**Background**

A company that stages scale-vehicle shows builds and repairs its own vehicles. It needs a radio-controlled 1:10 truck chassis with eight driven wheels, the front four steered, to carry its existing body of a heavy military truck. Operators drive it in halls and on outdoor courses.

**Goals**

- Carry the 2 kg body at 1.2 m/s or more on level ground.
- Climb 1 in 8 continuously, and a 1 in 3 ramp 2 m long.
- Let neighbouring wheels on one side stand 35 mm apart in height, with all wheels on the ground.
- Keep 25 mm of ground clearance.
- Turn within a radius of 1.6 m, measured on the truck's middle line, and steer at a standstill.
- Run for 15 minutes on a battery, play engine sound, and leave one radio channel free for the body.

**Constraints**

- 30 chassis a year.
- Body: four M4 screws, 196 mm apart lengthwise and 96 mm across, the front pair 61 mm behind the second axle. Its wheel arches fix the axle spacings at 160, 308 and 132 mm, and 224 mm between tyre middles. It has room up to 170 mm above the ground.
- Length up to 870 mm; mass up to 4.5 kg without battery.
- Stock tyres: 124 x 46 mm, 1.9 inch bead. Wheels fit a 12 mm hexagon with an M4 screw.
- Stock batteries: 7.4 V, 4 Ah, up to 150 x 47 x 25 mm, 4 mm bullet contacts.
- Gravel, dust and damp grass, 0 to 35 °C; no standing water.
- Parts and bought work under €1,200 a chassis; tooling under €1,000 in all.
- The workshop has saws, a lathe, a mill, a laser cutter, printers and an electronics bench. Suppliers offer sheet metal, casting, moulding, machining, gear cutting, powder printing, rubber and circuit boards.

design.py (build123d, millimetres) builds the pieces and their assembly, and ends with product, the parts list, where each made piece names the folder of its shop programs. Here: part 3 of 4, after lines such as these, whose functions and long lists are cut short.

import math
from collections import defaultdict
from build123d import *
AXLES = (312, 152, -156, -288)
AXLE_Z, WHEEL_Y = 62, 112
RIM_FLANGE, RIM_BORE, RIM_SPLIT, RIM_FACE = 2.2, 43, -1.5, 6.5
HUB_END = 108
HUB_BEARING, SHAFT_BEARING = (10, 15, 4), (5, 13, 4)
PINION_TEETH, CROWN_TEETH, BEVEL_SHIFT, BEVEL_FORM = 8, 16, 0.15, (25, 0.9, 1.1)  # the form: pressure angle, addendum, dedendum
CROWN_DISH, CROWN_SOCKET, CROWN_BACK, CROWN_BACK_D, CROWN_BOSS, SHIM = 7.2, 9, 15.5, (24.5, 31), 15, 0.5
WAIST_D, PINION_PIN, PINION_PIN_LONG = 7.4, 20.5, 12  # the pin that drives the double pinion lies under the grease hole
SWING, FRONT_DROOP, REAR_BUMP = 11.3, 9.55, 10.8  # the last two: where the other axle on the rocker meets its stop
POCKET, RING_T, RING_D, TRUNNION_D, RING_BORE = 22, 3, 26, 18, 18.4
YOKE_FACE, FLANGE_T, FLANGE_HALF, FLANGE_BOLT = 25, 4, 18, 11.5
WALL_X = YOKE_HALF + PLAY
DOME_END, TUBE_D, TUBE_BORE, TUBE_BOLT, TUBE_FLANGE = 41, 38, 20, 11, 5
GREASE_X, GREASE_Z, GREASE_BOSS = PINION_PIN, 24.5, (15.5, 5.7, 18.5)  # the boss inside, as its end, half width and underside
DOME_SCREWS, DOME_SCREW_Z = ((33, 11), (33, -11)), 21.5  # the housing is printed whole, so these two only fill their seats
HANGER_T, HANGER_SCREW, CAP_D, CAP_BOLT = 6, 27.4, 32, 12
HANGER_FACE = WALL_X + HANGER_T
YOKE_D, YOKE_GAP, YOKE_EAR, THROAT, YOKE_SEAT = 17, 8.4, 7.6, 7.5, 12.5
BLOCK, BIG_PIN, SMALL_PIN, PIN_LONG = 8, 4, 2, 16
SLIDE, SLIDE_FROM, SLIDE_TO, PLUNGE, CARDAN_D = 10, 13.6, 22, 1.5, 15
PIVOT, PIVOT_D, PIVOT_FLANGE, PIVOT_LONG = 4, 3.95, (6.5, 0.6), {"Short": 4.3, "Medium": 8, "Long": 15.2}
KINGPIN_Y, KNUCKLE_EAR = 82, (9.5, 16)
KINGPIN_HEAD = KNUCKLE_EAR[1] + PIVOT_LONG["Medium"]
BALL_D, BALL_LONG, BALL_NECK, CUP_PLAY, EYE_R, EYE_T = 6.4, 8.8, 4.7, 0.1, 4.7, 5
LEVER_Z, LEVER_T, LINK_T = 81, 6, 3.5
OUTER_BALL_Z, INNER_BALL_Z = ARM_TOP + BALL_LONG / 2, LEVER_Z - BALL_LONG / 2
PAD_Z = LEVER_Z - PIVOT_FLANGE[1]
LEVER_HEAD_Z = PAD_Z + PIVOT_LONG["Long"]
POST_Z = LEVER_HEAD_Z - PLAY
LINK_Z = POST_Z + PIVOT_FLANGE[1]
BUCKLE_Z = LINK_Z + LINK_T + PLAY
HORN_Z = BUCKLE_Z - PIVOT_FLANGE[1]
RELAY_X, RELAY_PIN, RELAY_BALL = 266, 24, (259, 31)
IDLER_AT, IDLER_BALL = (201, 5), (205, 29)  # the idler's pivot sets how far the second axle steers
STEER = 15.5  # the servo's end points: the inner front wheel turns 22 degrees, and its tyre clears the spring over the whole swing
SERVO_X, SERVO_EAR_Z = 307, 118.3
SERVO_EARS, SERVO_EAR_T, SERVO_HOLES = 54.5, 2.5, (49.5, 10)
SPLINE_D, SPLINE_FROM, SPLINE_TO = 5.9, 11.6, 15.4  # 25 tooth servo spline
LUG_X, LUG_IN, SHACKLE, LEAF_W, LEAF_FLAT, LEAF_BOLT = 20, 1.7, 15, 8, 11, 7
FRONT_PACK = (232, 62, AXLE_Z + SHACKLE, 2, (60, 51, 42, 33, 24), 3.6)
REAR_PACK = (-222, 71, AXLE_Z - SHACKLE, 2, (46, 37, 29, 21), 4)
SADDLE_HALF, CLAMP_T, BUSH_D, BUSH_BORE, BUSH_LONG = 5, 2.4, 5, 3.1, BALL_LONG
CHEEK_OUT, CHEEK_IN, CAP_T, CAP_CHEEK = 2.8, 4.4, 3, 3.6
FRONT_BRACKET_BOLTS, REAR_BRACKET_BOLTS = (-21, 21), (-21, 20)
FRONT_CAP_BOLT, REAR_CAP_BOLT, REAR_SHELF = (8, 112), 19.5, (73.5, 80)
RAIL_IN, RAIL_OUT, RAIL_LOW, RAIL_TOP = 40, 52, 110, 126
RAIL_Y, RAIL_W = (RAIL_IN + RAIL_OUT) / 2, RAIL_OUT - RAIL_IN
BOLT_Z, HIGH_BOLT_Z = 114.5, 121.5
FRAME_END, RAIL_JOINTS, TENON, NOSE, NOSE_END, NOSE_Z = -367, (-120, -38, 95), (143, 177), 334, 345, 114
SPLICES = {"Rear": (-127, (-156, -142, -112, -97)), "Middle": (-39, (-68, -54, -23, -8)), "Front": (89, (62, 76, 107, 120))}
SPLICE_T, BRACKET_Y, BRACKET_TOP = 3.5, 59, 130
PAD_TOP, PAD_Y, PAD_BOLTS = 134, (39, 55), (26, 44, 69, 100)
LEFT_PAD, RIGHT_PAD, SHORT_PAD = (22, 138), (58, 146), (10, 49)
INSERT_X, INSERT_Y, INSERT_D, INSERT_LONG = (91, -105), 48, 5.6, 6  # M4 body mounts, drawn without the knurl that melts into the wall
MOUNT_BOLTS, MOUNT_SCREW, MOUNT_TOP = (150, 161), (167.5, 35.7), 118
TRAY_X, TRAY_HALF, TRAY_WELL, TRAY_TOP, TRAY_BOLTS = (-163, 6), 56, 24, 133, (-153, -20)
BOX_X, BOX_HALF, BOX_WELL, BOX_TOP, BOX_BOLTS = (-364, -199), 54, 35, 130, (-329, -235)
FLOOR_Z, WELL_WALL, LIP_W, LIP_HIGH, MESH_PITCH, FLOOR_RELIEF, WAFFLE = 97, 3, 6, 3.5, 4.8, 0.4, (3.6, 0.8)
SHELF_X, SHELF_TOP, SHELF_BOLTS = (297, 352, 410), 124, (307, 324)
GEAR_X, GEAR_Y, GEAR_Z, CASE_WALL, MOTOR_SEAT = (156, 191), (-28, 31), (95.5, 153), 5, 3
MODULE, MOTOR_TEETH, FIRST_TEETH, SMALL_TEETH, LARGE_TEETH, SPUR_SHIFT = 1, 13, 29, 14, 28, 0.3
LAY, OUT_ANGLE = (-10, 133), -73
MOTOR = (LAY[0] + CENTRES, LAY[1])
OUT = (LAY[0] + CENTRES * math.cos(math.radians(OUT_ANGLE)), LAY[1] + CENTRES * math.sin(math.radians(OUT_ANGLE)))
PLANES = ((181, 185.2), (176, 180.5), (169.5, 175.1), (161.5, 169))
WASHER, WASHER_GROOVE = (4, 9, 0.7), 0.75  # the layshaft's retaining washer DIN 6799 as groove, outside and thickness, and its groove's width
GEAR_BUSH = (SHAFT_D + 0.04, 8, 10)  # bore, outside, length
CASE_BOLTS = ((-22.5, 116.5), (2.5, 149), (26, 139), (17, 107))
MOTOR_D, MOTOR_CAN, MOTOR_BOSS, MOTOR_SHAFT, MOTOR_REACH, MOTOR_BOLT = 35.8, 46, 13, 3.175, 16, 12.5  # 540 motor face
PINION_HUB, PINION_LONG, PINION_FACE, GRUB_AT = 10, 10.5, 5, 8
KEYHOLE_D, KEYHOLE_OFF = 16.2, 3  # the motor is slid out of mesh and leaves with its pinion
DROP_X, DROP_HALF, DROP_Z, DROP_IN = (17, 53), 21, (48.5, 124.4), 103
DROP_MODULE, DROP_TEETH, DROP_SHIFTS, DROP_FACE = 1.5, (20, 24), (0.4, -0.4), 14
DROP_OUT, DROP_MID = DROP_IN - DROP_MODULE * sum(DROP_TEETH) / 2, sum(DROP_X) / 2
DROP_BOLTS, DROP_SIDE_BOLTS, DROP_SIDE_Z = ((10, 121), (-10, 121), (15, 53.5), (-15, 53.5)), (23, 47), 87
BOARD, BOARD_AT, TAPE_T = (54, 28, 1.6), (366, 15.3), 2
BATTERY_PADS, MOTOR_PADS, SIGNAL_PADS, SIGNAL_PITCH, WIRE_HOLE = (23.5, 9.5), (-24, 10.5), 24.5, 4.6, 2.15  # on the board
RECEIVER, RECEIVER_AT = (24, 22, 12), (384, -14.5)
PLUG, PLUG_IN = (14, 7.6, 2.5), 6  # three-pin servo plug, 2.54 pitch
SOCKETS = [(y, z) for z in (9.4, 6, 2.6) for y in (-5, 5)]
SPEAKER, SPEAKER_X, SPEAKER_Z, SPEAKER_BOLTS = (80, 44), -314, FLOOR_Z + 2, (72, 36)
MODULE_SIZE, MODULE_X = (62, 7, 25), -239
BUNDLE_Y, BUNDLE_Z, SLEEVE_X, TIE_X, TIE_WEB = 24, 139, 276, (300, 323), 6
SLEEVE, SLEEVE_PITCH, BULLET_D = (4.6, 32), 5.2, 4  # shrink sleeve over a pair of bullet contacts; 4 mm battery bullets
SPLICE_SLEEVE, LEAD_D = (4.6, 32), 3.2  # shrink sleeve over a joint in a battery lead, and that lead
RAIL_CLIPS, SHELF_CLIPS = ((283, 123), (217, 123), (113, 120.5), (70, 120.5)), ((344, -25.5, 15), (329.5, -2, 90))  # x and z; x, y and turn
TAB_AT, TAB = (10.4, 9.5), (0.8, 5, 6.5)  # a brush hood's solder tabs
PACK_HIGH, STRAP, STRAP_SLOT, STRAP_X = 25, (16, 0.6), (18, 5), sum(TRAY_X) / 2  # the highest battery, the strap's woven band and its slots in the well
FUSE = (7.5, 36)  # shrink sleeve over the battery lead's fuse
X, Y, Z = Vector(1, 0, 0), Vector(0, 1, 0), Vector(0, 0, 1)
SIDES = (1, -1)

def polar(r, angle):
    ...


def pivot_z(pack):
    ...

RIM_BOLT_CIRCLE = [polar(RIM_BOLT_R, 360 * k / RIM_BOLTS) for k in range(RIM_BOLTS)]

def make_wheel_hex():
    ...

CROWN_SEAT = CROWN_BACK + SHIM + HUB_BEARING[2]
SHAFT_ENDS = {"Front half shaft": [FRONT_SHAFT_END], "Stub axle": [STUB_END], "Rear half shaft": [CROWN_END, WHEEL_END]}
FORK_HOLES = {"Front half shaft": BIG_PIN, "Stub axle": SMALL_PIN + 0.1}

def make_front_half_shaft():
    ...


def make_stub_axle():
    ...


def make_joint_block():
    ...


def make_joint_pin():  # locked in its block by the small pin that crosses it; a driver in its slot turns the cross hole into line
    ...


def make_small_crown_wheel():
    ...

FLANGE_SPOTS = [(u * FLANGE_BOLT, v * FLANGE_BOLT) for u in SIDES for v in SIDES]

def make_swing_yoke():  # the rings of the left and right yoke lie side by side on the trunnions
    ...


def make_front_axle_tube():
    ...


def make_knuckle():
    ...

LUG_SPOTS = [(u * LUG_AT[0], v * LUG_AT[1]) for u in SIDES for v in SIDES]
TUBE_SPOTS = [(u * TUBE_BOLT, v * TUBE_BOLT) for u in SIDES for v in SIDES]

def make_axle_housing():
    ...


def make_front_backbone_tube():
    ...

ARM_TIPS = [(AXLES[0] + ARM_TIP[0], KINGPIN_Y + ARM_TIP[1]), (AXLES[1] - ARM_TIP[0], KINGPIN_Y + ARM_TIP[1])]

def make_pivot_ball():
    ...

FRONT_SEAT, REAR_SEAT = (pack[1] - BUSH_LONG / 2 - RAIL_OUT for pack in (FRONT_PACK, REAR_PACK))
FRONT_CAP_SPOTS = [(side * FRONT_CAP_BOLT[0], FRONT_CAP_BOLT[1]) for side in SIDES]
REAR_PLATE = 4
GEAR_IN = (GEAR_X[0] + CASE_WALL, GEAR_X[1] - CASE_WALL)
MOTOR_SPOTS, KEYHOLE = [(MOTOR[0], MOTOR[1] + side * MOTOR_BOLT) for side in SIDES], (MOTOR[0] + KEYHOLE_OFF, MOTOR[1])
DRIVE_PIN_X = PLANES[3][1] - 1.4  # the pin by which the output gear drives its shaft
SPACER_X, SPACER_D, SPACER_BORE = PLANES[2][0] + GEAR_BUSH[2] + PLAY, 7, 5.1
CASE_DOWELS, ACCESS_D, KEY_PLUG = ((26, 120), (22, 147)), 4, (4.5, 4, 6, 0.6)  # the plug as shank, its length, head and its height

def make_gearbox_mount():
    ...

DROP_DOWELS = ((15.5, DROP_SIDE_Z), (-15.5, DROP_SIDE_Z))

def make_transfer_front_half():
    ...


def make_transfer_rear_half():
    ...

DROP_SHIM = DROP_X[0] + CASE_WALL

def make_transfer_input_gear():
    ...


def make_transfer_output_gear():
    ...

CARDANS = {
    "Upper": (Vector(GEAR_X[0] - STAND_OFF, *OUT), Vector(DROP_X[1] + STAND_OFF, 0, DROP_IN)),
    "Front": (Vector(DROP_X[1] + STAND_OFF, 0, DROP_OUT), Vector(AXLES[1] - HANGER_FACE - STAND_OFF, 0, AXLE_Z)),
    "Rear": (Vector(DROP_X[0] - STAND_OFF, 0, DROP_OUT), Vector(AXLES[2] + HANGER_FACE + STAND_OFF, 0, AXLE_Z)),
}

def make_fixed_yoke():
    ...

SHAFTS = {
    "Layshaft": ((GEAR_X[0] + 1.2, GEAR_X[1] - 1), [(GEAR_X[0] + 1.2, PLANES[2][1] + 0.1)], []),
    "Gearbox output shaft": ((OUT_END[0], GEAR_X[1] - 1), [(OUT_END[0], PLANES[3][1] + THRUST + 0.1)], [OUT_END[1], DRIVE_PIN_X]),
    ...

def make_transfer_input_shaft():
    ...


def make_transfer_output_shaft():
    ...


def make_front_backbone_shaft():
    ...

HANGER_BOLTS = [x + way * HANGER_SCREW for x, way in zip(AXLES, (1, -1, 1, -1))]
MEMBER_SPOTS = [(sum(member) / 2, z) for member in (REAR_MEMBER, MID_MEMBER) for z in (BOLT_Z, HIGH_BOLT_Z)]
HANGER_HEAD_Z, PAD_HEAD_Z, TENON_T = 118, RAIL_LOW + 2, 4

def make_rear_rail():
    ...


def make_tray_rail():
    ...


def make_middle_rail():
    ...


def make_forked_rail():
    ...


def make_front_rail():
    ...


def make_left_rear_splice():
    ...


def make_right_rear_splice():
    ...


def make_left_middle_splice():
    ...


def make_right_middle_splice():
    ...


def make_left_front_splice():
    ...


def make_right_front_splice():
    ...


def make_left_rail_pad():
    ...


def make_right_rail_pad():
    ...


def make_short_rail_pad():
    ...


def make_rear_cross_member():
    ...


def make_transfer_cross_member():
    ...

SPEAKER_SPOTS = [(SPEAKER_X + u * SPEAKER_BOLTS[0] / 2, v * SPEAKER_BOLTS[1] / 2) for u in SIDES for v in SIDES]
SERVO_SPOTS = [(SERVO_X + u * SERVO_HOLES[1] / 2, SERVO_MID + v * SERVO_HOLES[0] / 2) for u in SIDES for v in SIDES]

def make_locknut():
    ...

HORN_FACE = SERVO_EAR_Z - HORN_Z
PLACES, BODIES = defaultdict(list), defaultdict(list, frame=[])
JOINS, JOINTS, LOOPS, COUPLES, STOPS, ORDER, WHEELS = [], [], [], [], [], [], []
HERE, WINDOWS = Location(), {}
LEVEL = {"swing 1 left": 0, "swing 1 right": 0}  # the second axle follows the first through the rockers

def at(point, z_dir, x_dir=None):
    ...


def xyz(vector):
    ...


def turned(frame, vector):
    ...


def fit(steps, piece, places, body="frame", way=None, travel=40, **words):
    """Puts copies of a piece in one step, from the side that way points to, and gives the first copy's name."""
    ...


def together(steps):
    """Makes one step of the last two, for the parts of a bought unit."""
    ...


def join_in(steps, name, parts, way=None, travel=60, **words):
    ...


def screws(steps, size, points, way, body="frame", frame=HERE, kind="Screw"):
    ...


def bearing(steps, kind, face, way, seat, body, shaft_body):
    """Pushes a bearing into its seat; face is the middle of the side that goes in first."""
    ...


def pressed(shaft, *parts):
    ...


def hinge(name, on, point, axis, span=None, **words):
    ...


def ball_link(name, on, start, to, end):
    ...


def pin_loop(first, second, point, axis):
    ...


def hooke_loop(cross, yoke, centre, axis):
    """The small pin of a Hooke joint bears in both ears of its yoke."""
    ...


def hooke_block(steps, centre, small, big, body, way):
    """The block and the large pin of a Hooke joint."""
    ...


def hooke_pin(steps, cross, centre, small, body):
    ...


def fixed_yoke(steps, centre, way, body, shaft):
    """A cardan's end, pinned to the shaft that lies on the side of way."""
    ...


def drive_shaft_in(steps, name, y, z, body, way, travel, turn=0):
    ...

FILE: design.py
def corner(axle, side):
    return f"{axle + 1} {'left' if side > 0 else 'right'}"


def inward(axle):
    return 1 if axle % 2 else -1


def held(joint):
    """What the floor and the drives keep still while this joint moves."""
    return {name: 0 for name in (*LEVEL, "drive", "steering") if name != joint}


def half_axle(axle, side, housing):
    """Builds a half axle; gives its steps, its crown wheel and the body that this turns."""
    steps, name, steered = [], corner(axle, side), axle < 2
    centre, out = Vector(AXLES[axle], 0, AXLE_Z), Y * side
    swing, wheel = f"swing {name}", f"wheel {name}"
    shaft = f"half shaft {name}" if steered else wheel
    frame = at(centre, Z * side * inward(axle), X * inward(axle))
    along = lambda y, way=out, x_dir=X: at(centre + out * y, way, x_dir)
    yoke = fit(steps, "Swing yoke", at(centre, Z, X * side), swing)
    rings = [bearing(steps, "Hub", centre + out * CROWN_SEAT, -out, yoke, swing, shaft)]
    axle_tube_copy = fit(steps, "Front axle tube" if steered else "Rear axle tube", frame, swing, out)
    screws(steps, "M3x12", [(u, YOKE_FACE + FLANGE_T, v) for u, v in FLANGE_SPOTS], Y, swing, frame)
    if not steered:
        axle_shaft = fit(steps, "Rear half shaft", along(0), shaft, out, 110)
    rings.append(bearing(steps, "Hub", centre + out * ((KINGPIN_Y - YOKE_SEAT if steered else HUB_END) - HUB_BEARING[2]), out, axle_tube_copy, swing, shaft))
    hinge(swing, "frame", centre, X * side, (-FRONT_DROOP, SWING) if steered else (-SWING, REAR_BUMP), lifted=True, holds_by="load",
          **({"after": held(swing)} if swing in LEVEL else {}))
    WINDOWS[axle, side] = [yoke, housing]
    if steered:
        kingpin, cross, steer, parts, hub = centre + out * KINGPIN_Y, f"cross {name}", f"kingpin {name}", [], []
        for way in (Z, -Z):
            fit(steps, "Medium pivot bush", at(kingpin + way * KNUCKLE_EAR[1], way), steer, -way, 9)
        pressed(fit(parts, "Front half shaft", along(KINGPIN_Y, -out, Z), shaft), *rings)
        joint_block = hooke_block(parts, kingpin, X, Z, cross, out)
        stub = fit(parts, "Stub axle", along(KINGPIN_Y), wheel, out)
        hooke_pin(parts, joint_block, kingpin, X, cross)
        join_in(steps, f"jointed shaft {name}", parts, out, 90)
        carrier = fit(hub, "Knuckle" if side * inward(axle) < 0 else "Mirrored knuckle", at(kingpin, Z, X * side), steer)
        pressed(stub, bearing(hub, "Hub", kingpin + out * (YOKE_SEAT + HUB_BEARING[2]), -out, carrier, steer, wheel),
                bearing(hub, "Hub", centre + out * (HUB_END - HUB_BEARING[2]), out, carrier, steer, wheel))
        join_in(steps, f"knuckle {name}", hub, out)
        for way in (Z, -Z):
            screws(steps, "M3x14", [kingpin + way * KINGPIN_HEAD], way, steer)
        hinge(shaft, swing, centre + out * YOKE_FACE, Y)
        hinge(steer, swing, kingpin, Z)
        hinge(wheel, steer, centre + out * HUB_END, Y)
        hinge(cross, shaft, kingpin, Z)
        hooke_loop(cross, wheel, kingpin, X)
    else:
        pressed(axle_shaft, *rings)
        hinge(wheel, swing, centre + out * HUB_END, Y)
    fit(steps, "Crown shim", along(CROWN_BACK), shaft, -out)
    crown = fit(steps, "Large crown wheel" if side == inward(axle) else "Small crown wheel", along(0), shaft, -out)
    screws(steps, "M3x10", [centre + out * CROWN_DISH], -out, shaft, kind="Bolt")
    fit(steps, "Wheel hex", along(HUB_END), wheel, out, 15)
    return steps, crown, shaft


def bogie(name, axles):
    steps, body, front = [], f"{name.lower()} backbone", name == "Front"
    middle = (AXLES[axles[0]] + AXLES[axles[1]]) / 2
    fit(steps, f"{name} backbone tube", Pos(middle, 0, AXLE_Z))
    frames, housings, rings = {k: at((AXLES[k], 0, AXLE_Z), Z, X * inward(k)) for k in axles}, {}, []
    for k, frame in frames.items():
        away = X * -inward(k)
        housings[k] = fit(steps, "Axle housing", frame, way=away)
        for u, v in TUBE_SPOTS:
            fit(steps, "Locknut", frame * at((DOME_END + TUBE_FLANGE, u, v), X, (0, u, v)), way=turned(frame, Vector(0, u, v).normalized()), travel=12)
        screws(steps, "M3x20", [(WALL_X + 3.2, u, v) for u, v in TUBE_SPOTS], -X, frame=frame, kind="Bolt")
        rings.append(bearing(steps, "Shaft", frame.position - away * (POCKET + SHAFT_BEARING[2]), away, housings[k], "frame", body))
    shaft = drive_shaft_in(steps, f"{name} backbone shaft", 0, AXLE_Z, body, X, 260)
    hinge(body, "frame", (middle, 0, AXLE_Z), X)
    for k, frame in frames.items():
        parts, plate, away, centre = [], [], X * -inward(k), frame.position
        pressed(shaft, fit(steps, "Pinion pin", frame * Pos(PINION_PIN, 0, -PINION_PIN_LONG / 2), body, Z, 40))
        screws(steps, "M3x6", [(GREASE_X, 0, GREASE_Z), *[(*spot, DOME_SCREW_Z) for spot in DOME_SCREWS]], Z, frame=frame)
        left, right = (half_axle(k, side, housings[k]) for side in SIDES)
        join_in(parts, f"half axle {corner(k, 1)}", left[0])
        pinion = fit(parts, "Double pinion", at(centre, -away, Y * inward(k)), body, -Y)  # from here on the two crown wheels cage it
        join_in(parts, f"half axle {corner(k, -1)}", right[0], -Y)
        join_in(steps, f"axle {k + 1}", parts, away, 90)
        for _, crown, follower in (left, right):
            COUPLES.append({"follows": follower, "drive": body, "ratio": -PINION_TEETH / CROWN_TEETH, "between": [crown, pinion]})
        hanger = fit(plate, "Hanger" if k else "Nose hanger", frame)
        rings.append(bearing(plate, "Shaft", centre + away * (POCKET + SHAFT_BEARING[2]), -away, hanger, "frame", body))
        join_in(steps, f"hanger {k + 1}", plate, away)
        screws(steps, "M3x12", [(-HANGER_FACE, u, v) for u, v in LUG_SPOTS], -X, frame=frame)
        if k in (0, 3):
            fit(steps, "End cap", frame * at((-HANGER_FACE, 0, 0), -X, Y), way=away)
            screws(steps, "M3x8", [(-HANGER_FACE - 2.4, u * CAP_BOLT, 0) for u in SIDES], -X, frame=frame)
    for k, other in (axles, axles[::-1]):
        for side in SIDES:
            ends = ((-FRONT_DROOP, other), (SWING, k)) if front else ((-SWING, k), (REAR_BUMP, other))
            STOPS.extend({"joint": f"swing {corner(k, side)}", "at": end, "between": WINDOWS[axle, side]} for end, axle in ends)
    pressed(shaft, *rings)
    fixed_yoke(steps, CARDANS[name][1], 1 if front else -1, body, shaft)
    join_in(ORDER, f"{name.lower()} bogie", steps, -Z, 80)
    for k in axles:
        size, z = ("M3x12", NOSE_Z) if k == 0 else ("M3x16", HANGER_HEAD_Z)
        screws(ORDER, size, [(HANGER_BOLTS[k], side * RAIL_Y, z) for side in SIDES], Z)


def ladder_frame():
    rails = lambda side: Pos(0, side * RAIL_Y, 0)
    fit(ORDER, "Transfer cross member", HERE)
    for side, hand in zip(SIDES, ("Left", "Right")):
        out = Y * side
        fit(ORDER, "Middle rail", rails(side), way=out)
        screws(ORDER, "M3x20", [(x, side * RAIL_OUT, z) for x, z in MEMBER_SPOTS[2:]], out)
        for splice, section in (("Middle", "Tray rail"), ("Rear", "Rear rail"), ("Front", "Forked rail")):
            post, bolts = SPLICES[splice]
            fit(ORDER, section, rails(side), way=out)
            fit(ORDER, f"{hand} {splice.lower()} splice", Pos(0, side * RAIL_OUT, 0), way=out)
            screws(ORDER, "M3x12", [(x, side * (RAIL_OUT + SPLICE_T), BOLT_Z) for x in bolts], out)
            screws(ORDER, "M3x8", [(post, side * BRACKET_Y, BRACKET_TOP)], Z)
        fit(ORDER, "Front rail", rails(side), way=X)
        fit(ORDER, "Gearbox mount", Pos(0, side * MOUNT_SCREW[1], 0), way=Z)
        screws(ORDER, "M3x20", [(x, side * RAIL_OUT, BOLT_Z) for x in MOUNT_BOLTS], out)
    fit(ORDER, "Rear cross member", HERE, way=Z)
    for side in SIDES:
        screws(ORDER, "M3x20", [(x, side * RAIL_OUT, z) for x, z in MEMBER_SPOTS[:2]], Y * side)
    for piece, side, span in (("Left rail pad", 1, LEFT_PAD), ("Right rail pad", -1, RIGHT_PAD), ("Short rail pad", -1, SHORT_PAD)):
        rail_pad_copy = fit(ORDER, piece, HERE, way=Z)
        screws(ORDER, "M3x20", [(x, side * RAIL_Y, PAD_HEAD_Z) for x in PAD_BOLTS if span[0] < x < span[1]], -Z)
        if span[1] > INSERT_X[0]:
            pressed(rail_pad_copy, fit(ORDER, "Body insert", Pos(INSERT_X[0], side * INSERT_Y, PAD_TOP - INSERT_LONG), way=Z, travel=10))


def spring_pack(end, pack, axles, side):
    steps, front, out = [], end == "Front", Y * side
    rocker = f"{end.lower()} {'left' if side > 0 else 'right'} rocker"
    pivot, on_rail = Vector(pack[0], side * pack[1], pivot_z(pack)), at((pack[0], side * RAIL_OUT, 0), Z, X * side)
    stack = SADDLE_HALF + len(pack[4]) * pack[5] + CLAMP_T
    if not front:
        fit(ORDER, f"{'Left' if side > 0 else 'Right'} rear spring bracket", on_rail, way=out)
        screws(ORDER, "M3x12", [(x * side, REAR_PLATE, BOLT_Z) for x in REAR_BRACKET_BOLTS], Y, frame=on_rail)
    fit(steps, "Spring saddle", Pos(pivot), rocker)
    for layer in reversed(range(len(pack[4]))):
        fit(steps, f"{end} {('main', 'second', 'third', 'fourth', 'fifth')[layer]} leaf", Pos(pivot), rocker, -Z)
    fit(steps, "Spring clamp", Pos(pivot - Z * stack), rocker, -Z)
    screws(steps, "M3x30" if front else "M3x25", [pivot + X * u * LEAF_BOLT - Z * stack for u in SIDES], -Z, rocker)
    fit(steps, "Rocker bush", at(pivot - out * BUSH_LONG / 2, out), way=out, travel=12)
    hinge(rocker, "frame", pivot, Y)
    lugs = {}
    for k in axles:
        shackle, lugs[k] = f"shackle {corner(k, side)}", Vector(AXLES[k] + inward(k) * LUG_X, pivot.Y, AXLE_Z)
        eye = Vector(lugs[k].X, pivot.Y, pack[2])
        fit(ORDER, "Pivot ball", at(lugs[k], out), shackle, out, 12)
        fit(steps, "Rocker bush", at(eye - out * BUSH_LONG / 2, out), shackle, out, 12)
        fit(steps, "Shackle", at((eye + lugs[k]) / 2, Z, X * side), shackle, X * -inward(k), 15)
        screws(steps, "M3x16", [eye + out * (BALL_LONG / 2 + CHEEK_OUT)], out, shackle)
        hinge(shackle, rocker, eye, Y)
        LOOPS.append({"between": [f"swing {corner(k, side)}", shackle], "type": "slot", "at": xyz(lugs[k]), "axis": xyz(X), "along": xyz(Y)})
    join_in(ORDER, rocker + " pack", steps, Z if front else -Z, 70)
    if front:
        fit(ORDER, "Front spring bracket", on_rail, way=Z)
        screws(ORDER, "M3x16", [(x, FRONT_SEAT, BOLT_Z) for x in FRONT_BRACKET_BOLTS], Y, frame=on_rail)
    for k in axles:
        screws(ORDER, "M3x16", [lugs[k] + out * (BALL_LONG / 2 + CHEEK_OUT)], out, f"shackle {corner(k, side)}")
    fit(ORDER, f"{end} pivot cap", on_rail, way=out)
    if front:
        screws(ORDER, "M3x8", [(x, FRONT_SEAT + CAP_T, z) for x, z in FRONT_CAP_SPOTS], Y, frame=on_rail)
    else:
        screws(ORDER, "M3x10", [(0, REAR_CAP_BOLT, REAR_SHELF[1] + CAP_T)], Z, frame=on_rail)
    screws(ORDER, "M3x18" if front else "M3x20", [pivot + out * (BUSH_LONG / 2 + CAP_CHEEK)], out)


def lying(start, end, z):
    return at((*start, z), Z, Vector(*end) - Vector(*start))

def steering():
    levers = []
    fit(levers, "Relay lever", Pos(RELAY_X, 0, LEVER_Z), "relay")
    fit(levers, "Long pivot bush", Pos(RELAY_X, 0, PAD_Z), way=-Z, travel=16)
    join_in(ORDER, "relay lever with its bush", levers, Z, 70)
    screws(ORDER, "M3x25", [(RELAY_X, 0, LEVER_HEAD_Z)], Z)
    hinge("relay", "frame", (RELAY_X, 0, LEVER_Z + LEVER_T), Z)
    for side, hand in zip(SIDES, ("left", "right")):
        spot = lambda point: (point[0], side * point[1])
        idler, drag, arm, link = f"{hand} idler", f"{hand} drag link", [], []
        fit(arm, "Idler arm", lying(spot(IDLER_AT), spot(IDLER_BALL), LEVER_Z), idler)
        fit(arm, "Long pivot bush", Pos(*spot(IDLER_AT), PAD_Z), way=-Z, travel=16)
        join_in(ORDER, idler + " with its bush", arm, Z, 70)
        screws(ORDER, "M3x25", [(*spot(IDLER_AT), LEVER_HEAD_Z)], Z)
        hinge(idler, "frame", (*spot(IDLER_AT), LEVER_Z + LEVER_T), Z)
        for k, (piece, lever, ball) in enumerate((("First track rod", "relay", RELAY_BALL), ("Second track rod", idler, IDLER_BALL))):
            steps, rod, steer = [], f"track rod {corner(k, side)}", f"kingpin {corner(k, side)}"
            start, end = Vector(*spot(ball), INNER_BALL_Z), Vector(*spot(ARM_TIPS[k]), OUTER_BALL_Z)
            fit(steps, piece, lying(spot(ball), spot(ARM_TIPS[k]), INNER_BALL_Z), rod)
            fit(steps, "Rod ball", at(start, -Z), lever, -Z, 12)
            fit(steps, "Rod ball", Pos(end), steer, Z, 12)
            level = Vector((end - start).X, (end - start).Y).normalized()
            slide = [level * 6, level * 4 + Z] if k else [level * 10]  # out from under the lever; the thicker rod rises over the knuckle's arm
            join_in(ORDER, rod + " with balls", steps, path=[xyz(move) for move in (*slide, Z * 16, level * 105)])
            screws(ORDER, "M3x16", [end + Z * BALL_LONG / 2], Z, steer)
            screws(ORDER, "M3x14" if k else "M3x16", [start - Z * BALL_LONG / 2], -Z, lever)
            ball_link(rod, lever, start, steer, end)
        fit(link, "Drag link", lying(spot((RELAY_X, RELAY_PIN)), spot(IDLER_BALL), LINK_Z), drag)
        fit(link, "Medium pivot bush", Pos(RELAY_X, side * RELAY_PIN, POST_Z), "relay", -Z, 9)
        fit(link, "Short pivot bush", Pos(*spot(IDLER_BALL), POST_Z), idler, -Z, 9)
        join_in(ORDER, drag + " with bushes", link, Z, 50)
        screws(ORDER, "M3x12", [(*spot(IDLER_BALL), POST_Z + PIVOT_LONG["Short"])], Z, idler)
        hinge(drag, "relay", (RELAY_X, side * RELAY_PIN, LINK_Z), Z)
        pin_loop(drag, idler, (*spot(IDLER_BALL), LINK_Z), Z)


def meshing(turn, teeth, mate, toward):
    """How far a gear is turned to mesh with one that is turned by turn; both have a tooth on top when unturned."""
    return toward + 90 - (90 + turn - toward) * teeth / mate + 180 / mate


MOTOR_FACE = at((GEAR_X[1], *MOTOR), -X, Z)
END_BELL = MOTOR_FACE * Pos(0, 0, -MOTOR_CAN - 3)
TERMINALS = [END_BELL * Pos(TAB_AT[0], side * TAB_AT[1], -1) for side in SIDES]


def gearbox():
    steps, wheels, motor, lid = [], [], [], []
    third = meshing(0, LARGE_TEETH, SMALL_TEETH, OUT_ANGLE + 180)
    second = meshing(third, LARGE_TEETH, SMALL_TEETH, OUT_ANGLE)
    first = meshing(second, LARGE_TEETH, SMALL_TEETH, OUT_ANGLE + 180)
    flat = Vector(0, *polar(1, 90 + meshing(first, FIRST_TEETH, MOTOR_TEETH, 0)))
    on = lambda x, spot, turn=0: Pos(x, *spot) * Rot(turn, 0, 0)
    case, cover = fit(steps, "Gearbox housing", HERE), fit(lid, "Gearbox cover", HERE)
    rings = {body: [bearing(steps, "Shaft", Vector(GEAR_IN[1] + SHAFT_BEARING[2], *spot), -X, case, "frame", body),
                    bearing(lid, "Shaft", Vector(GEAR_IN[0] - SHAFT_BEARING[2], *spot), X, cover, "frame", body)]
             for body, spot in (("layshaft", LAY), ("drive", OUT))}
    fit(motor, "Motor can", MOTOR_FACE)
    fit(motor, "Motor shaft", at(MOTOR_FACE.position, -X, flat), "motor")
    together(motor)
    fit(motor, "Motor brush hood", [END_BELL * Rot(0, 0, turn) for turn in (0, 180)])
    together(motor)
    fit(motor, "Motor capacitor", END_BELL * Pos(6, 13, -6.5))
    together(motor)
    pinion = fit(motor, "Motor pinion", at((PLANES[0][1], *MOTOR), -X, flat), "motor", -X, 15)
    fit(motor, "Set screw", at(Vector(PLANES[0][1] - GRUB_AT, *MOTOR) + flat * (MOTOR_SHAFT / 2 - 0.3 + 4), flat), "motor", flat, 6)
    join_in(steps, "motor with its pinion", motor, path=[xyz(Y * KEYHOLE_OFF), xyz(X * 30)])
    screws(steps, "M3x6", [(GEAR_X[1] - MOTOR_SEAT, *spot) for spot in MOTOR_SPOTS], -X, kind="Bolt")
    lay = drive_shaft_in(wheels, "Layshaft", *LAY, "layshaft", -X, 40, third)
    shaft = drive_shaft_in(wheels, "Gearbox output shaft", *OUT, "drive", -X, 40)
    fit(wheels, "Retaining washer", at((GEAR_IN[1] - WASHER[2], *LAY), X, Y), "layshaft", -Y, 10)
    fit(wheels, "Gear spacer", at((SPACER_X, *OUT), X), "drive", -X, 45)
    gears = [pinion]
    for body, spot, x, turn, bush_x in (("first cluster", LAY, PLANES[1][0], first, PLANES[0][1] - GEAR_BUSH[2]),
                                        ("second cluster", OUT, PLANES[2][0], second, PLANES[2][0])):
        bushed = []
        gears.append(fit(bushed, f"{body.capitalize()} gear", on(x, spot, turn), body))
        pressed(gears[-1], fit(bushed, "Gear bush", at((bush_x, *spot), X), body, -X, 12))
        join_in(wheels, body + " with its bush", bushed, -X, 45)
    gears.append(fit(wheels, "Third cluster gear", on(PLANES[3][0], LAY, third), "layshaft", -X, 45))
    pressed(shaft, fit(wheels, "Cross pin", Pos(DRIVE_PIN_X, OUT[0], OUT[1] - PIN_LONG / 2), "drive", -Z, PIN_LONG + 2))
    gears.append(fit(wheels, "Output gear", on(PLANES[3][0], OUT), "drive", -X, 45))
    join_in(steps, "gear train", wheels, -X, 45)
    for body, spot, steel in (("layshaft", LAY, lay), ("drive", OUT, shaft)):
        fit(steps, "Shaft shim", at((GEAR_IN[0], *spot), X), body, -X)
        pressed(steel, *rings[body])
    pressed(case, *[fit(steps, "Case dowel", at((GEAR_IN[0] - 3, *spot), X), way=-X, travel=12) for spot in CASE_DOWELS])
    join_in(steps, "gearbox lid", lid, -X)
    screws(steps, "M3x12", [(GEAR_X[0] + 2, *spot) for spot in CASE_BOLTS], -X)
    pressed(cover, *[fit(steps, "Key plug", at((GEAR_X[0], *spot), -X), way=-X, travel=6) for spot in MOTOR_SPOTS])
    fixed_yoke(steps, CARDANS["Upper"][0], 1, "drive", shaft)
    join_in(ORDER, "gearbox", steps, Z, 70)
    screws(ORDER, "M3x12", [(MOUNT_SCREW[0], side * MOUNT_SCREW[1], MOUNT_TOP + 4) for side in SIDES], Z)
    train = (("motor", MOTOR, 0), ("first cluster", LAY, 1), ("second cluster", OUT, 2), ("layshaft", LAY, 3), ("drive", OUT, 3))
    for body, spot, plane in train:
        hinge(body, "frame", (sum(PLANES[plane]) / 2, *spot), X, **({"after": held(body)} if body == "drive" else {}))
    for k in range(4):
        COUPLES.append({"follows": train[k][0], "drive": train[k + 1][0], "ratio": -LARGE_TEETH / SMALL_TEETH if k else -FIRST_TEETH / MOTOR_TEETH,
                        "between": gears[k:k + 2]})


def transfer_case():
    steps, lid, shafts, gears = [], [], [], []
    rear, front = fit(steps, "Transfer rear half", HERE), fit(lid, "Transfer front half", HERE)
    for end, z in (("input", DROP_IN), ("output", DROP_OUT)):
        body = f"transfer {end}"
        rings = bearing(steps, "Shaft", Vector(DROP_SHIM - SHAFT_BEARING[2], 0, z), X, rear, "frame", body), bearing(lid, "Shaft",
                Vector(DROP_X[1] - CASE_WALL + SHAFT_BEARING[2], 0, z), -X, front, "frame", body)
        shafts.append(drive_shaft_in(steps, f"Transfer {end} shaft", 0, z, body, X, 50))
        pressed(shafts[-1], *rings)
        fit(steps, "Shaft shim", at((DROP_SHIM, 0, z), X), body, X, 50)
        gears.append(fit(steps, f"Transfer {end} gear", Pos(DROP_SHIM + SHIM, 0, z), body, X, 50))
        hinge(body, "frame", (DROP_MID, 0, z), X)
    COUPLES.append({"follows": "transfer output", "drive": "transfer input", "ratio": -DROP_TEETH[0] / DROP_TEETH[1], "between": gears[::-1]})
    pressed(rear, *[fit(steps, "Case dowel", at((DROP_MID - 7, *spot), X), way=X, travel=12) for spot in DROP_DOWELS])
    join_in(steps, "transfer lid", lid, X)
    screws(steps, "M3x25", [(DROP_X[1], *spot) for spot in DROP_BOLTS], X)
    fixed_yoke(steps, CARDANS["Front"][0], -1, "transfer output", shafts[1])
    fixed_yoke(steps, CARDANS["Rear"][0], 1, "transfer output", shafts[1])
    fixed_yoke(steps, CARDANS["Upper"][1], -1, "transfer input", shafts[0])
    join_in(ORDER, "transfer case", steps, -Z, 90)
    for side in SIDES:
        screws(ORDER, "M3x12", [(x, side * (DROP_HALF + 0.1 + CAP_T), DROP_SIDE_Z) for x in DROP_SIDE_BOLTS], Y * side)


def cardan(name, driver, driven, way):
    steps, (start, end), body = [], CARDANS[name], f"{name.lower()} cardan"
    line = (end - start).normalized()
    big, crosses = line.cross(Y).normalized(), (f"{body} first cross", f"{body} second cross")
    fit(steps, f"{name} cardan tube", at(start, line, big), body)
    fit(steps, "Sliding yoke", at(end, -line, big), body + " slide", line, 15)
    blocks = [hooke_block(steps, centre, Y, big, cross, side) for centre, cross, side in zip((start, end), crosses, (-line, line))]
    join_in(ORDER, body + " shaft", steps, way, 50)
    for joint_block, centre, cross in zip(blocks, (start, end), crosses):
        hooke_pin(ORDER, joint_block, centre, Y, cross)
    hinge(crosses[0], driver, start, Y)
    hinge(body, crosses[0], start, big)
    JOINTS.append({"name": body + " slide", "type": "slide", "on": body, "moves": body + " slide", "at": xyz(end - line * SLIDE_TO), "axis": xyz(line)})
    hinge(crosses[1], body + " slide", end, big)
    hooke_loop(crosses[1], driven, end, Y)


RECEIVER_PLUGS = [Vector(RECEIVER_AT[0] + RECEIVER[0] / 2 + PLUG[0] - PLUG_IN, RECEIVER_AT[1] + y, SHELF_TOP + TAPE_T + z) for y, z in SOCKETS[:5]]


def shelf():
    steps, servo = [], []
    seat = at((SERVO_X, 0, SERVO_EAR_Z), -Z, Y)
    plate = fit(steps, "Electronics shelf", HERE)
    fit(steps, "Servo case", seat, way=-X)
    fit(steps, "Servo output", seat, "steering")
    together(steps)
    screws(steps, "M3x10", [(*spot, SERVO_EAR_Z - SERVO_EAR_T) for spot in SERVO_SPOTS], -Z)
    fit(servo, "Servo horn", seat, "steering")
    hinge("steering", "frame", (SERVO_X, 0, SERVO_EAR_Z - SPLINE_FROM), Z, (-STEER, STEER), after=held("steering"))
    for side, hand in zip(SIDES, ("left", "right")):
        link = f"{hand} turnbuckle"
        fit(servo, "Short pivot bush", Pos(SERVO_X, side * RELAY_PIN, HORN_Z), "steering", Z, 9)
        fit(servo, "Turnbuckle", Pos(RELAY_X, side * RELAY_PIN, BUCKLE_Z), link, Z)
        screws(servo, "M3x14", [(SERVO_X, side * RELAY_PIN, HORN_Z + PIVOT_LONG["Short"])], Z, "steering", kind="Bolt")
        fit(servo, "Locknut", seat * Pos(side * RELAY_PIN, 0, HORN_FACE + 4), "steering", -Z, 10)
        hinge(link, "steering", (SERVO_X, side * RELAY_PIN, BUCKLE_Z), Z)
        pin_loop(link, "relay", (RELAY_X, side * RELAY_PIN, BUCKLE_Z), Z)
    join_in(steps, "horn with links", servo, -Z)
    screws(steps, "M3x8", [(SERVO_X, 0, SERVO_EAR_Z - SPLINE_TO - 3.5)], -Z, "steering", kind="Bolt")
    for piece, tape, spot in (("Controller board", "Board tape", BOARD_AT), ("Receiver", "Receiver tape", RECEIVER_AT)):
        strip = fit(steps, tape, Pos(*spot, SHELF_TOP), way=Z)
        taped = fit(steps, piece, Pos(*spot, SHELF_TOP + TAPE_T), way=Z)
        JOINS.extend(([strip, plate, "glue"], [taped, strip, "glue"]))
    pressed(taped, *[fit(steps, "Servo plug", at(socket, Z, -X), way=X, travel=15) for socket in RECEIVER_PLUGS])
    join_in(ORDER, "shelf", steps, Z, 70)
    for side in SIDES:
        screws(ORDER, "M3x20", [(x, side * RAIL_OUT, HIGH_BOLT_Z) for x in SHELF_BOLTS], Y * side)
    screws(ORDER, "M3x16", [(RELAY_X, side * RELAY_PIN, POST_Z + PIVOT_LONG["Medium"]) for side in SIDES], Z, "relay")


def trays():
    tray = fit(ORDER, "Battery tray", HERE, way=Z, travel=50)
    screws(ORDER, "M3x14", [(x, side * RAIL_Y, TRAY_TOP) for x in TRAY_BOLTS for side in SIDES], Z, kind="Countersunk screw")
    pressed(tray, *[fit(ORDER, "Body insert", Pos(INSERT_X[1], side * INSERT_Y, TRAY_TOP - INSERT_LONG), way=Z, travel=10) for side in SIDES])
    box = fit(ORDER, "Speaker box", HERE, way=Z, travel=50)
    screws(ORDER, "M3x10", [(x, side * RAIL_Y, BOX_TOP) for x in BOX_BOLTS for side in SIDES], Z, kind="Countersunk screw")
    fit(ORDER, "Speaker", Pos(SPEAKER_X, 0, SPEAKER_Z), way=Z)
    screws(ORDER, "M3x8", [(*spot, SPEAKER_Z + 1) for spot in SPEAKER_SPOTS], Z)
    strip = fit(ORDER, "Module tape", at((MODULE_X, -BOX_WELL, FLOOR_Z + MODULE_SIZE[2] / 2), Y, X), way=Z)
    JOINS.extend(([strip, box, "glue"], [fit(ORDER, "Sound module", Pos(MODULE_X, TAPE_T - BOX_WELL, FLOOR_Z), way=Z), strip, "glue"]))


def road_wheel(axle, side):
    steps, body, out = [], f"wheel {corner(axle, side)}", Y * side
    centre = Vector(AXLES[axle], side * WHEEL_Y, AXLE_Z)
    frame, tread = at(centre, out, X), at(centre, Y, Z)
    tyre = fit(steps, "Tyre", tread, body)
    if axle >= 2:
        WHEELS.append([body, tyre])
    fit(steps, "Tyre foam", tread, body)
    together(steps)
    fit(steps, "Bead ring", frame, body, out)
    fit(steps, "Inner rim", frame, body, -out)
    fit(steps, "Outer rim", frame, body, out)
    screws(steps, "M3x14", [(*spot, RIM_FACE) for spot in RIM_BOLT_CIRCLE], Z, body, frame)
    join_in(ORDER, f"road {body}", steps, out)
    screws(ORDER, "M4x12", [(0, 0, RIM_FACE)], Z, body, frame, "Bolt")


CUP = 2.5  # how far a lead goes into its contact
BULLETS = (Vector(-122, 17, 102), Vector(-1, 0, 0)), (Vector(-74, 0, 108), Vector(-0.64, 0.77, 0))
FUSE_AT = Vector(-79, -1, 102), Vector(-0.9, 0.43, 0)  # in the red lead, next to its plug
RAIL_PLUGS, RAIL_PLUG_WAY = (Vector(23, -33.5, 130.2), Vector(23, -25.3, 130.2)), Vector(-0.94, 0, -0.34)

SPLICES_AT = {"Red": (Vector(337, 17.7, 142.7), Vector(30, -11.7, 1.3).normalized()), "Black": (Vector(337, 26.7, 141), Vector(32, 0.5, 3.5).normalized())}


def wiring():
    tied = lambda piece, place: fit(ORDER, piece, place, in_place="tied")
    (plus, plus_way), (minus, minus_way) = BULLETS
    fit(ORDER, "Bullet plug sleeve", at(plus, plus_way), way=Z)
    fit(ORDER, "Bullet plug pin", at(plus + plus_way.normalized() * 3, plus_way))
    together(ORDER)
    fit(ORDER, "Battery fuse", at(*FUSE_AT), way=Z)
    fit(ORDER, "Bullet socket", at(minus, minus_way), way=Z)
    for side in SIDES:
        fit(ORDER, "Motor connector", at((SLEEVE_X, BUNDLE_Y + side * SLEEVE_PITCH / 2, BUNDLE_Z), X), way=Z)
    for k, place in enumerate(TERMINALS):
        pressed(f"Motor brush hood-{k + 1}", fit(ORDER, "Motor terminal", place, way=X, travel=8))
    for colour, (start, way) in SPLICES_AT.items():
        fit(ORDER, f"{colour} splice sleeve", at(start, way), way=Z)
    for x, z in RAIL_CLIPS:
        rail_copy = "Front rail-2" if x > TENON[1] else "Forked rail-2" if x > RAIL_JOINTS[2] else "Middle rail-2"
        JOINS.append([fit(ORDER, "Cable clip", at((x, -RAIL_IN, z), Y, -X), way=Y, travel=3), rail_copy, "glue"])
    for x, y, turn in SHELF_CLIPS:
        JOINS.append([fit(ORDER, "Cable clip", Location((x, y, SHELF_TOP), turn), way=Z), "Electronics shelf-1", "glue"])
    for spot in RAIL_PLUGS:
        fit(ORDER, "Servo plug", at(spot, RAIL_PLUG_WAY.cross(Y), RAIL_PLUG_WAY), way=Z)
    JOINS.extend([tied(piece, place), part, "tie"] for piece, place, part in (
        ("Rail tie", Pos(TENON[0] - 2, 0, 0), "Forked rail-1"), ("Rail tie", Pos(53.5, 0, 0) * Rot(0, 0, 180), "Middle rail-2"),
        ("Mount tie", Pos(sum(MOUNT_BOLTS) / 2, 0, 0) * Rot(0, 0, 180), "Forked rail-2"),
        ("Member tie", Pos(0, 28, 0) * Rot(0, 0, -90), "Transfer cross member-1"),
        ("Battery strap", Pos(STRAP_X, 0, 0), "Battery tray-1"),
        ("Shelf tie", Pos(TIE_X[0], BUNDLE_Y, 0), "Electronics shelf-1")))
    tied("White bundle tie", Pos(TIE_X[1], BUNDLE_Y, BUNDLE_Z))


def headings(points, first, last):
    """The way of a lead at each of its points."""
    points = [Vector(point) for point in points]
    middle = [(b - a) / (b - a).length ** 2 + (c - b) / (c - b).length ** 2 for a, b, c in zip(points, points[1:], points[2:])]
    return points, [Vector(way).normalized() for way in (first, *middle, last)]


def lead(d, colour, first, points, last):
    return [{"d": d, "finish": colour + " rubber", "through": [["frame", xyz(point), xyz(way)] for point, way in zip(*headings(points, first, last))]}]


def ribbon(colours, first, points, last, fan=1.3):
    """Thin cores that lie side by side; at the last point they stand fan apart."""
    (points, ways), sides = headings(points, first, last), [Vector(first).cross(Z).normalized()]
    for way in ways[1:]:
        side = way.cross(Z).normalized() if way.cross(Z).length > 0.6 else (Y if way == ways[-1] else sides[-1])
        sides.append(side * math.copysign(1, side.dot(sides[-1])))
    pitches = [1.3] * (len(points) - 1) + [fan]
    return [{"d": 1.3, "finish": colour + " rubber",
             "through": [["frame", xyz(point + side * pitch * (k - (len(colours) - 1) / 2)), xyz(way)]
                         for point, way, side, pitch in zip(points, ways, sides, pitches)]}
            for k, colour in enumerate(colours)]


def on_board(u, v):
    return BOARD_AT[0] + u, BOARD_AT[1] + v, SHELF_TOP + TAPE_T + BOARD[2]


def copies(piece, shape):
    return [place * shape for place in PLACES[piece]]


ladder_frame()
transfer_case()
for bogie_name, spring, pair in (("Front", FRONT_PACK, (0, 1)), ("Rear", REAR_PACK, (2, 3))):
    bogie(bogie_name, pair)
    cardan(bogie_name, "transfer output", f"{bogie_name.lower()} backbone", -Z)
    for hand_side in SIDES:
        spring_pack(bogie_name, spring, pair, hand_side)
steering()
gearbox()
cardan("Upper", "drive", "transfer input", Z)
shelf()
trays()
wiring()
for axle_number in range(len(AXLES)):
    for hand_side in SIDES:
        road_wheel(axle_number, hand_side)

RATIO = FIRST_TEETH / MOTOR_TEETH * (LARGE_TEETH / SMALL_TEETH) ** 3
PLASTICS = {**dict.fromkeys(("Transfer input gear", "Transfer output gear"), "PLA"),
            **dict.fromkeys(("First cluster gear", "Second cluster gear", "Third cluster gear", "Output gear"), "PA12"),  # sintered: their fine teeth run too warm for PLA or PETG
            **dict.fromkeys(("Double pinion", "Small crown wheel", "Large crown wheel"), "PA12"),  # sintered: in filament their teeth would stand across the layers
            **dict.fromkeys(("Fixed yoke", "Sliding yoke", *(f"{name} cardan tube" for name in CARDANS)), "PA12"),  # sintered: filament ears would part between the layers
            "Gearbox housing": "ASA"}  # it bears the motor's heat
METALS = {**dict.fromkeys(SHAFTS, ("hardened shaft steel", "steel")), "Joint pin": ("free-cutting steel 11SMnPb30", "steel"),
          **dict.fromkeys(("Wheel hex", "Rear half shaft"), ("aluminium 6061-T6", "aluminium")),
          **dict.fromkeys(FORK_HOLES, ("aluminium 6061-T6", "black anodised aluminium")),
          **dict.fromkeys(("Motor pinion", "Joint block", "Pivot ball", "Rod ball", "Rocker bush", "Gear spacer", *(f"{size} pivot bush" for size in PIVOT_LONG)),
                          ("brass C360", "brass"))}


def made(piece):
    green = piece in ("Outer rim", "Inner rim", "Bead ring")
    material, finish = METALS.get(piece, (PLASTICS.get(piece, "PETG"), "#55694a plastic" if green else "black plastic"))
    tapped = [thread(d, pitch, (0, 0, face), (0, 0, face + math.copysign(deep, shoulder - face))) for shoulder, face, (d, pitch, deep, _) in SHAFT_ENDS.get(piece, [])]
    return {"folder": piece.lower().replace(" ", "_"), "material": material, "finish": finish, **({"threads": tapped} if tapped else {})}


def thread(d, pitch, start, end, male=False):
    return {"male": male, "d": d, "pitch": pitch, "from": list(start), "to": list(end)}


def forming_screw(piece):
    d, length = (int(v) for v in piece.rpartition("M")[2].split("x"))
    sunk = piece.startswith("Countersunk")
    return {"bought": f"thread-forming {'countersunk screw DIN 7500 M' if sunk else 'socket head screw DIN 7500 E'} M{d}x{length}", "material": "steel",
            "finish": "zinc steel",
            "threads": [thread(d, -0.5 if d == 3 else -0.7, (0, 0, -1.86 * sunk), (0, 0, -length), True)]}


def unit(name, material, finish, grams, **words):
    return {"bought": name, "material": material, "finish": finish, "grams": grams, **words}


MOTOR_NAME, SERVO_NAME = "brushed DC motor 540, 45 turns, 7.4 V, 11000 rpm, 6 A rated, 25 A stall", "hobby servo standard 70 g, digital, programmable, 0.9 N m rated at 5 V, limited to 1.3 N m and 3 A at stall"
TYRE_NAME, BULLET_NAME = "model truck tyre 1.9 inch, 124 x 46, with foam insert", "bullet plug 4 mm, gold plated, 50 A, in shrink sleeve"
BOUGHT = {
    **{piece: forming_screw(piece) for piece in PLACES if piece.startswith(("Screw", "Countersunk"))},
    **{piece: {"bought": "ISO4762 " + piece.split()[1], "finish": "zinc steel"} for piece in PLACES if piece.startswith("Bolt")},
    **{f"Hub bearing {part} ring": unit("ball bearing 6700 2RS, 10 x 15 x 4", "steel", "steel", grams) for part, grams in (("outer", 1.2), ("inner", 0.7))},
    **{f"Shaft bearing {part} ring": {"bought": "BEARING 695"} for part in ("outer", "inner")},
    "Locknut": {"bought": "ISO10511 M3"},
    "Set screw": {"bought": "ISO4026 M3x4"},
    "Cross pin": unit("grooved pin ISO 8743, 2 x 16, grooved over its middle half", "steel", "steel", 0.4),
    "Pinion pin": unit("grooved pin ISO 8743, 2 x 12, grooved over its middle half", "steel", "steel", 0.3),
    "Retaining washer": {"bought": "DIN6799 4"},
    "Key plug": unit("rubber blanking plug for a hole of 4", "rubber NBR", "black rubber", 0.1),
    "Case dowel": unit("grooved pin ISO 8741, 2 x 10, grooved over one half", "steel", "steel", 0.25),
    "Gear bush": unit("sintered bronze bush ISO 2795, 5 x 8 x 10, oiled", "sintered bronze", "bronze", 2),
    "Crown shim": unit("shim ring 10 x 12 x 0.5", "steel", "steel", 0.1),
    "Shaft shim": unit("shim ring 5 x 7 x 0.5", "steel", "steel", 0.1),
    "Body insert": unit("heat-set insert M4 x 6, knurled to 6.3, for a hole of 5.6", "brass", "brass", 0.7,
                        threads=[thread(4, 0.7, (0, 0, INSERT_LONG), (0, 0, 0))]),
    "Tyre": unit(TYRE_NAME, "rubber NR", "#26282b rubber", 90),
    "Tyre foam": unit(TYRE_NAME, "foam", "dark grey plastic", 10),
    "Motor can": unit(MOTOR_NAME, "steel", "black paint", 155,
                      threads=[thread(3, 0.5, (side * MOTOR_BOLT, 0, 0), (side * MOTOR_BOLT, 0, -4)) for side in SIDES]),
    "Motor shaft": unit(MOTOR_NAME, "steel", "steel", 4),
    "Motor brush hood": unit(MOTOR_NAME, "copper", "copper", 5),
    "Motor capacitor": unit(MOTOR_NAME, "PVC", "#1d6b50 plastic", 0.2),
    "Motor terminal": unit("insulated flat receptacle for a tab of 5 x 0.8, 20 A", "PVC", "black plastic", 0.8),
    **{f"{colour} splice sleeve": unit("heat-shrink sleeve 4.8, 32 long", "PVC", finish, 0.3)
       for colour, finish in (("Red", "#d8352c plastic"), ("Black", "black plastic"))},
    "Cable clip": unit("self-adhesive cable clip, 11 x 8", "pa66", "black plastic", 0.3),
    "Servo case": unit(SERVO_NAME, "PA6-GF30", "#2a2a2c plastic", 68),
    "Servo output": unit(SERVO_NAME, "brass", "brass", 2, threads=[thread(3, 0.5, (0, 0, SPLINE_TO), (0, 0, SPLINE_TO - 6))]),
    "Servo horn": unit("double servo arm, 25 teeth, aluminium, M3 holes 48 apart", "aluminium", "aluminium", 4.5,
                       threads=[thread(3, 0.5, (side * RELAY_PIN, 0, HORN_FACE), (side * RELAY_PIN, 0, HORN_FACE + 4)) for side in SIDES]),
    "Turnbuckle": unit("model steering turnbuckle M3 with 4 mm eye ends, 41 between centres", "steel", "zinc steel", 4),
    "Receiver": unit("2.4 GHz radio receiver, 6 channels, 5 V", "ABS", "#1c1c20 plastic", 9),
    "Speaker": unit("oval loudspeaker 80 x 44, 8 ohm, 5 W", "steel", "zinc steel", 85),
    "Sound module": unit("engine sound module in shrink sleeve, 5 V, 3 W", "FR4", "#2b2b2d plastic", 20),
    "Servo plug": unit("servo lead plug, 3 pins, keyed", "PA6", "black plastic", 0.5),
    "Bullet plug sleeve": unit(BULLET_NAME, "PVC", "#d8352c plastic", 0.3),
    "Bullet plug pin": unit(BULLET_NAME, "brass", "gold", 1.5),
    "Bullet socket": unit("bullet socket 4 mm, 50 A, in shrink sleeve", "PVC", "black plastic", 1.8),
    "Battery fuse": unit("ceramic fuse 5 x 20, 15 A, time-lag, with axial leads, in shrink sleeve", "PVC", "#d8352c plastic", 2),
    "Battery strap": unit("hook-and-loop strap 16 x 220, nylon", "pa66", "black plastic", 3, flexible=True),
    "Motor connector": unit("bullet connector pair 3.5 mm, 35 A, in shrink sleeve", "PVC", "#d8352c plastic", 2),
    **{piece: unit("cable tie 2.5 x 100, nylon, 80 N", "pa66", "natural white nylon" if "White" in piece else "black plastic", 0.3, flexible=True)
       for piece in PLACES if piece.endswith(" tie")},
    **{piece: unit("double-sided foam tape, 2 thick", "foam", "dark grey plastic", 0.3) for piece in ("Board tape", "Receiver tape", "Module tape")},
}

RED, BLACK, YELLOW, SERVO_LEAD = "#e0322a", "black", "#e8d21e", ("#f5941e", "#dc3a28", "#6b3a2a")
FOLD = lambda plug, r=6.5: [*[plug + Vector(polar(r, a)[1], 0, r - polar(r, a)[0]) for a in range(0, 181, 45)], plug + Vector(-8, 0, 2 * r)]
IN_SHELF_CLIP = lambda k, z: [Vector(*SHELF_CLIPS[k][:2], SHELF_TOP + z) + Vector(polar(way * 5, SHELF_CLIPS[k][2])) for way in (SIDES if k == 0 else SIDES[::-1])]
IN_RAIL_CLIP = lambda k, z: [(RAIL_CLIPS[k][0] + way * 5, 3 - RAIL_IN, RAIL_CLIPS[k][1] + 1.5 + z) for way in SIDES]
RIGHT_RAIL = lambda z: [(366, -20.5, 139 + z), (357, -22.5, 130 + z), *IN_SHELF_CLIP(0, 1.6 + z), (330, -31, 128.5 + z), (316, -36, 130.5 + z), (298, -37, 130.3 + z),
                        *IN_RAIL_CLIP(0, z), *IN_RAIL_CLIP(1, z), (168, -37.5, 126 + z), (155, -37.5, 123.5 + z), *IN_RAIL_CLIP(2, z), *IN_RAIL_CLIP(3, z),
                        (54, -37, 123 + z), (41, -35, 129.5 + z)]
IN_SPLICE = lambda colour: [SPLICES_AT[colour][0] + SPLICES_AT[colour][1] * x for x in (-1, 2, SPLICE_SLEEVE[1] - 2, SPLICE_SLEEVE[1] + 1)]
IN_TERMINAL = [(place * Pos(0, 0, CUP - 13)).position for place in TERMINALS]
IN_BUNDLE = lambda z: [(x, BUNDLE_Y, BUNDLE_Z + z) for x in (SLEEVE_X + 4, SLEEVE_X + SLEEVE[1] - 3)]
IN_TIE = lambda y, z: [(TIE_X[1] + x, BUNDLE_Y + y, BUNDLE_Z + z) for x in (-4, 4)]
CABLES = [
    *lead(LEAD_D, RED, FUSE_AT[1], [FUSE_AT[0] + FUSE_AT[1].normalized() * (FUSE[1] - CUP), BULLETS[0][0] + BULLETS[0][1] * CUP], BULLETS[0][1]),
    *lead(LEAD_D, RED, -FUSE_AT[1], [FUSE_AT[0] + FUSE_AT[1] * CUP, (-62, -9, 104), (-37, -17, 112), (-16, -19.5, 119), (2, -17, 124), (14, -8, 128.5),
                                     (26, 11, 130), (35, 28, 130), (52, 34, 128), (72, 35, 125), (101, 33, 123), (125, 36, 123.5), (141, 38, 124),
                                     (180, 37.5, 131), (223, 34, 136), (258, 28, 141), *IN_BUNDLE(3.5), *IN_TIE(-1.6, 3), *IN_SPLICE("Red"),
                                     (391, 0, 146), (399.5, 4, 145), (404, 12, 141.5), (402, 19.5, 138), (396, 24, 133.5), on_board(*BATTERY_PADS)],
          (-3, 0, -4)),
    *lead(LEAD_D, BLACK, -BULLETS[1][1], [BULLETS[1][0] + BULLETS[1][1] * CUP, (-62, -13, 108), (-41, -20.5, 114), (-18, -20.5, 122.5), (1, -13.5, 127.5),
                                       (12, -3, 130.5), (23, 15, 130), (31, 29, 130), (48, 36.5, 130), (70, 36.5, 129), (100, 36.5, 127), (125, 33, 126),
                                       (141, 35, 124),
                                       (180, 34.5, 130), (223, 35, 132), (258, 30, 134), *IN_BUNDLE(-3.5), *IN_TIE(3.4, -0.6), *IN_SPLICE("Black"),
                                       (392, 31, 147.5), (402.5, 26, 147), (407, 18.5, 144), (404.5, 10, 138), (397.5, 6, 133),
                                       on_board(BATTERY_PADS[0], -BATTERY_PADS[1])], (-1, 0, -1)),
    *lead(2.8, BLACK, X, [IN_TERMINAL[0], (256, 20.8, 143.3), (265, 24, 141), (SLEEVE_X + CUP, BUNDLE_Y + SLEEVE_PITCH / 2, BUNDLE_Z)], X),
    *lead(2.8, BLACK, X, [IN_TERMINAL[1], (257, 3, 143.2), (264, 11.5, 141.5), (271, 19.6, 139.7),
                          (SLEEVE_X + CUP, BUNDLE_Y - SLEEVE_PITCH / 2, BUNDLE_Z)], X),
    *lead(2.4, YELLOW, X, [(SLEEVE_X + SLEEVE[1] - CUP, BUNDLE_Y + SLEEVE_PITCH / 2, BUNDLE_Z), (323, 24.6, 137), (334, 25.5, 135), on_board(*MOTOR_PADS)],
          (1, 0, -2)),
    *lead(2.4, YELLOW, X, [(SLEEVE_X + SLEEVE[1] - CUP, BUNDLE_Y - SLEEVE_PITCH / 2, BUNDLE_Z), (323, 21.6, 137.5), (335, 12, 135),
                           on_board(MOTOR_PADS[0], -MOTOR_PADS[1])], (1, -1, -2)),
    *ribbon(SERVO_LEAD, X, [*FOLD(RECEIVER_PLUGS[0]), (380, -17, 144), (366, -20.5, 142), (357, -22.5, 132.9), *IN_SHELF_CLIP(0, 4.4),
                            (330, -29, 132), (323, -23, 134), (326, -11, 136),
                            (338, -4, 138), (346.5, -10.5, 140), (340, -20, 141), (326, -27, 139),
                            (321, -35.5, 136.5), (329.5, -40, 135), (333, -28, 134.5), (330.5, -16, 129), *IN_SHELF_CLIP(1, 3),
                            (328, 10, 130), (323, 15.5, 134), (316, 19.8, 138),
                            (309, 18.6, 140.7), (SERVO_X, 14, 141.3)], -Y),
    *ribbon(SERVO_LEAD, X, [*FOLD(RECEIVER_PLUGS[1]), (380, -13, 141.5), *RIGHT_RAIL(1.4), (31, -27.6, 132), RAIL_PLUGS[1] + RAIL_PLUG_WAY * CUP],
            RAIL_PLUG_WAY),
    *ribbon(SERVO_LEAD, X, [*FOLD(RECEIVER_PLUGS[2], 9), (380, -17, 145.5), *RIGHT_RAIL(0), RAIL_PLUGS[0] + RAIL_PLUG_WAY * CUP], RAIL_PLUG_WAY),
    *ribbon(SERVO_LEAD, X, [RECEIVER_PLUGS[3], (412, -4, 132.5), (412, 8, 133), (404, BOARD_AT[1], 134), (396, BOARD_AT[1], 133), on_board(SIGNAL_PADS, 0)],
            (-1, 0, -2), SIGNAL_PITCH),
    *ribbon(SERVO_LEAD, X, [RECEIVER_PLUGS[4], (414, -12, 129), (416, 8, 125), (413, 22, 117), (398, 29, 115), (350, 35, 115.5), (300, 37, 115.5),
                            (275, 37.5, 123), (200, 37.5, 125), (168, 37.5, 126.5), (141, 37.5, 121.5), (100, 37.5, 119.5),
                            (58, 36, 123), (43, 33.5, 130), (32, 28, 132), (21, 24, 129), (11, 29, 123), (-4, 34, 120), (-80, 34, 120), (-152, 34, 118),
                            (-171, 26, 109), (-184, 15, 107), (-202, 8, 108), (-214, 15, 112), (-219, 27, 116), (-228, 32, 118), (-239, 32, 118),
                            (-267, 27, 118),
                            (-300, 31.5, 118), (-317, 32, 118), (-338, 18, 118), (-347, -2, 118), (-339, -19, 117), (-315, -27, 117), (-278, -25.5, 117)], X),
    *ribbon((RED, YELLOW), RAIL_PLUG_WAY, [RAIL_PLUGS[0] + RAIL_PLUG_WAY * (PLUG[0] - CUP), (-8, -34, 120), (-80, -34, 119), (-152, -33, 116), (-170, -22, 108),
                                           (-184, -6, 106.5), (-201, -1, 106.5), (-210, -8, 113), (-212, -15, 122), (-212, -23, 126), (-212, -29, 122)],
            (0, -1, -2)),
    *lead(1.3, RED, -X, [(-278, -24, 113), (-285, -19, 115), (-288, -6, 118), (-289, 3, 117.5), (-289, 7, 111)], -Z),
    *lead(1.3, BLACK, -X, [(-278, -27, 113), (-286, -22, 114.5), (-289, -13, 115.3), (-289, -7, 111)], (0, 1, -2)),
    *lead(1.1, "#8c8c8c", Z, [(394, -22, 138), (394.5, -23.5, 141.6), (396, -27.5, 143.2), (398, -32, 140), (397, -36, 132), (391, -39, 124)], (-2, -1, -2)),  # aerial
]

if __name__ == "__main__":
    assembly = Compound(children=[
        *copies("Transfer cross member", make_transfer_cross_member()),  # Transfer cross member
        *copies("Middle rail", make_middle_rail()),  # Middle rail
        *copies("Tray rail", make_tray_rail()),  # Tray rail
        *copies("Left middle splice", make_left_middle_splice()),  # Left middle splice
        *copies("Rear rail", make_rear_rail()),  # Rear rail
        *copies("Left rear splice", make_left_rear_splice()),  # Left rear splice
        *copies("Forked rail", make_forked_rail()),  # Forked rail
        *copies("Left front splice", make_left_front_splice()),  # Left front splice
        *copies("Front rail", make_front_rail()),  # Front rail
        *copies("Gearbox mount", make_gearbox_mount()),  # Gearbox mount
        *copies("Right middle splice", make_right_middle_splice()),  # Right middle splice
        *copies("Right rear splice", make_right_rear_splice()),  # Right rear splice
        *copies("Right front splice", make_right_front_splice()),  # Right front splice
        *copies("Rear cross member", make_rear_cross_member()),  # Rear cross member
        *copies("Left rail pad", make_left_rail_pad()),  # Left rail pad
        *copies("Right rail pad", make_right_rail_pad()),  # Right rail pad
        *copies("Short rail pad", make_short_rail_pad()),  # Short rail pad
        *copies("Transfer rear half", make_transfer_rear_half()),  # Transfer rear half
        *copies("Transfer front half", make_transfer_front_half()),  # Transfer front half
        *copies("Transfer input shaft", make_transfer_input_shaft()),  # Transfer input shaft
        *copies("Transfer input gear", make_transfer_input_gear()),  # Transfer input gear
        *copies("Transfer output shaft", make_transfer_output_shaft()),  # Transfer output shaft
        *copies("Transfer output gear", make_transfer_output_gear()),  # Transfer output gear
        *copies("Fixed yoke", make_fixed_yoke()),  # Fixed yoke
        *copies("Front backbone tube", make_front_backbone_tube()),  # Front backbone tube
        *copies("Axle housing", make_axle_housing()),  # Axle housing
        *copies("Locknut", make_locknut()),  # Locknut
        *copies("Front backbone shaft", make_front_backbone_shaft()),  # Front backbone shaft

        *copies("Swing yoke", make_swing_yoke()),  # Swing yoke
        *copies("Front axle tube", make_front_axle_tube()),  # Front axle tube
        *copies("Pivot ball", make_pivot_ball()),  # Pivot ball
        *copies("Front half shaft", make_front_half_shaft()),  # Front half shaft
        *copies("Joint block", make_joint_block()),  # Joint block
        *copies("Joint pin", make_joint_pin()),  # Joint pin
        *copies("Stub axle", make_stub_axle()),  # Stub axle
        *copies("Knuckle", make_knuckle()),  # Knuckle
        *copies("Small crown wheel", make_small_crown_wheel()),  # Small crown wheel
        *copies("Wheel hex", make_wheel_hex()),  # Wheel hex
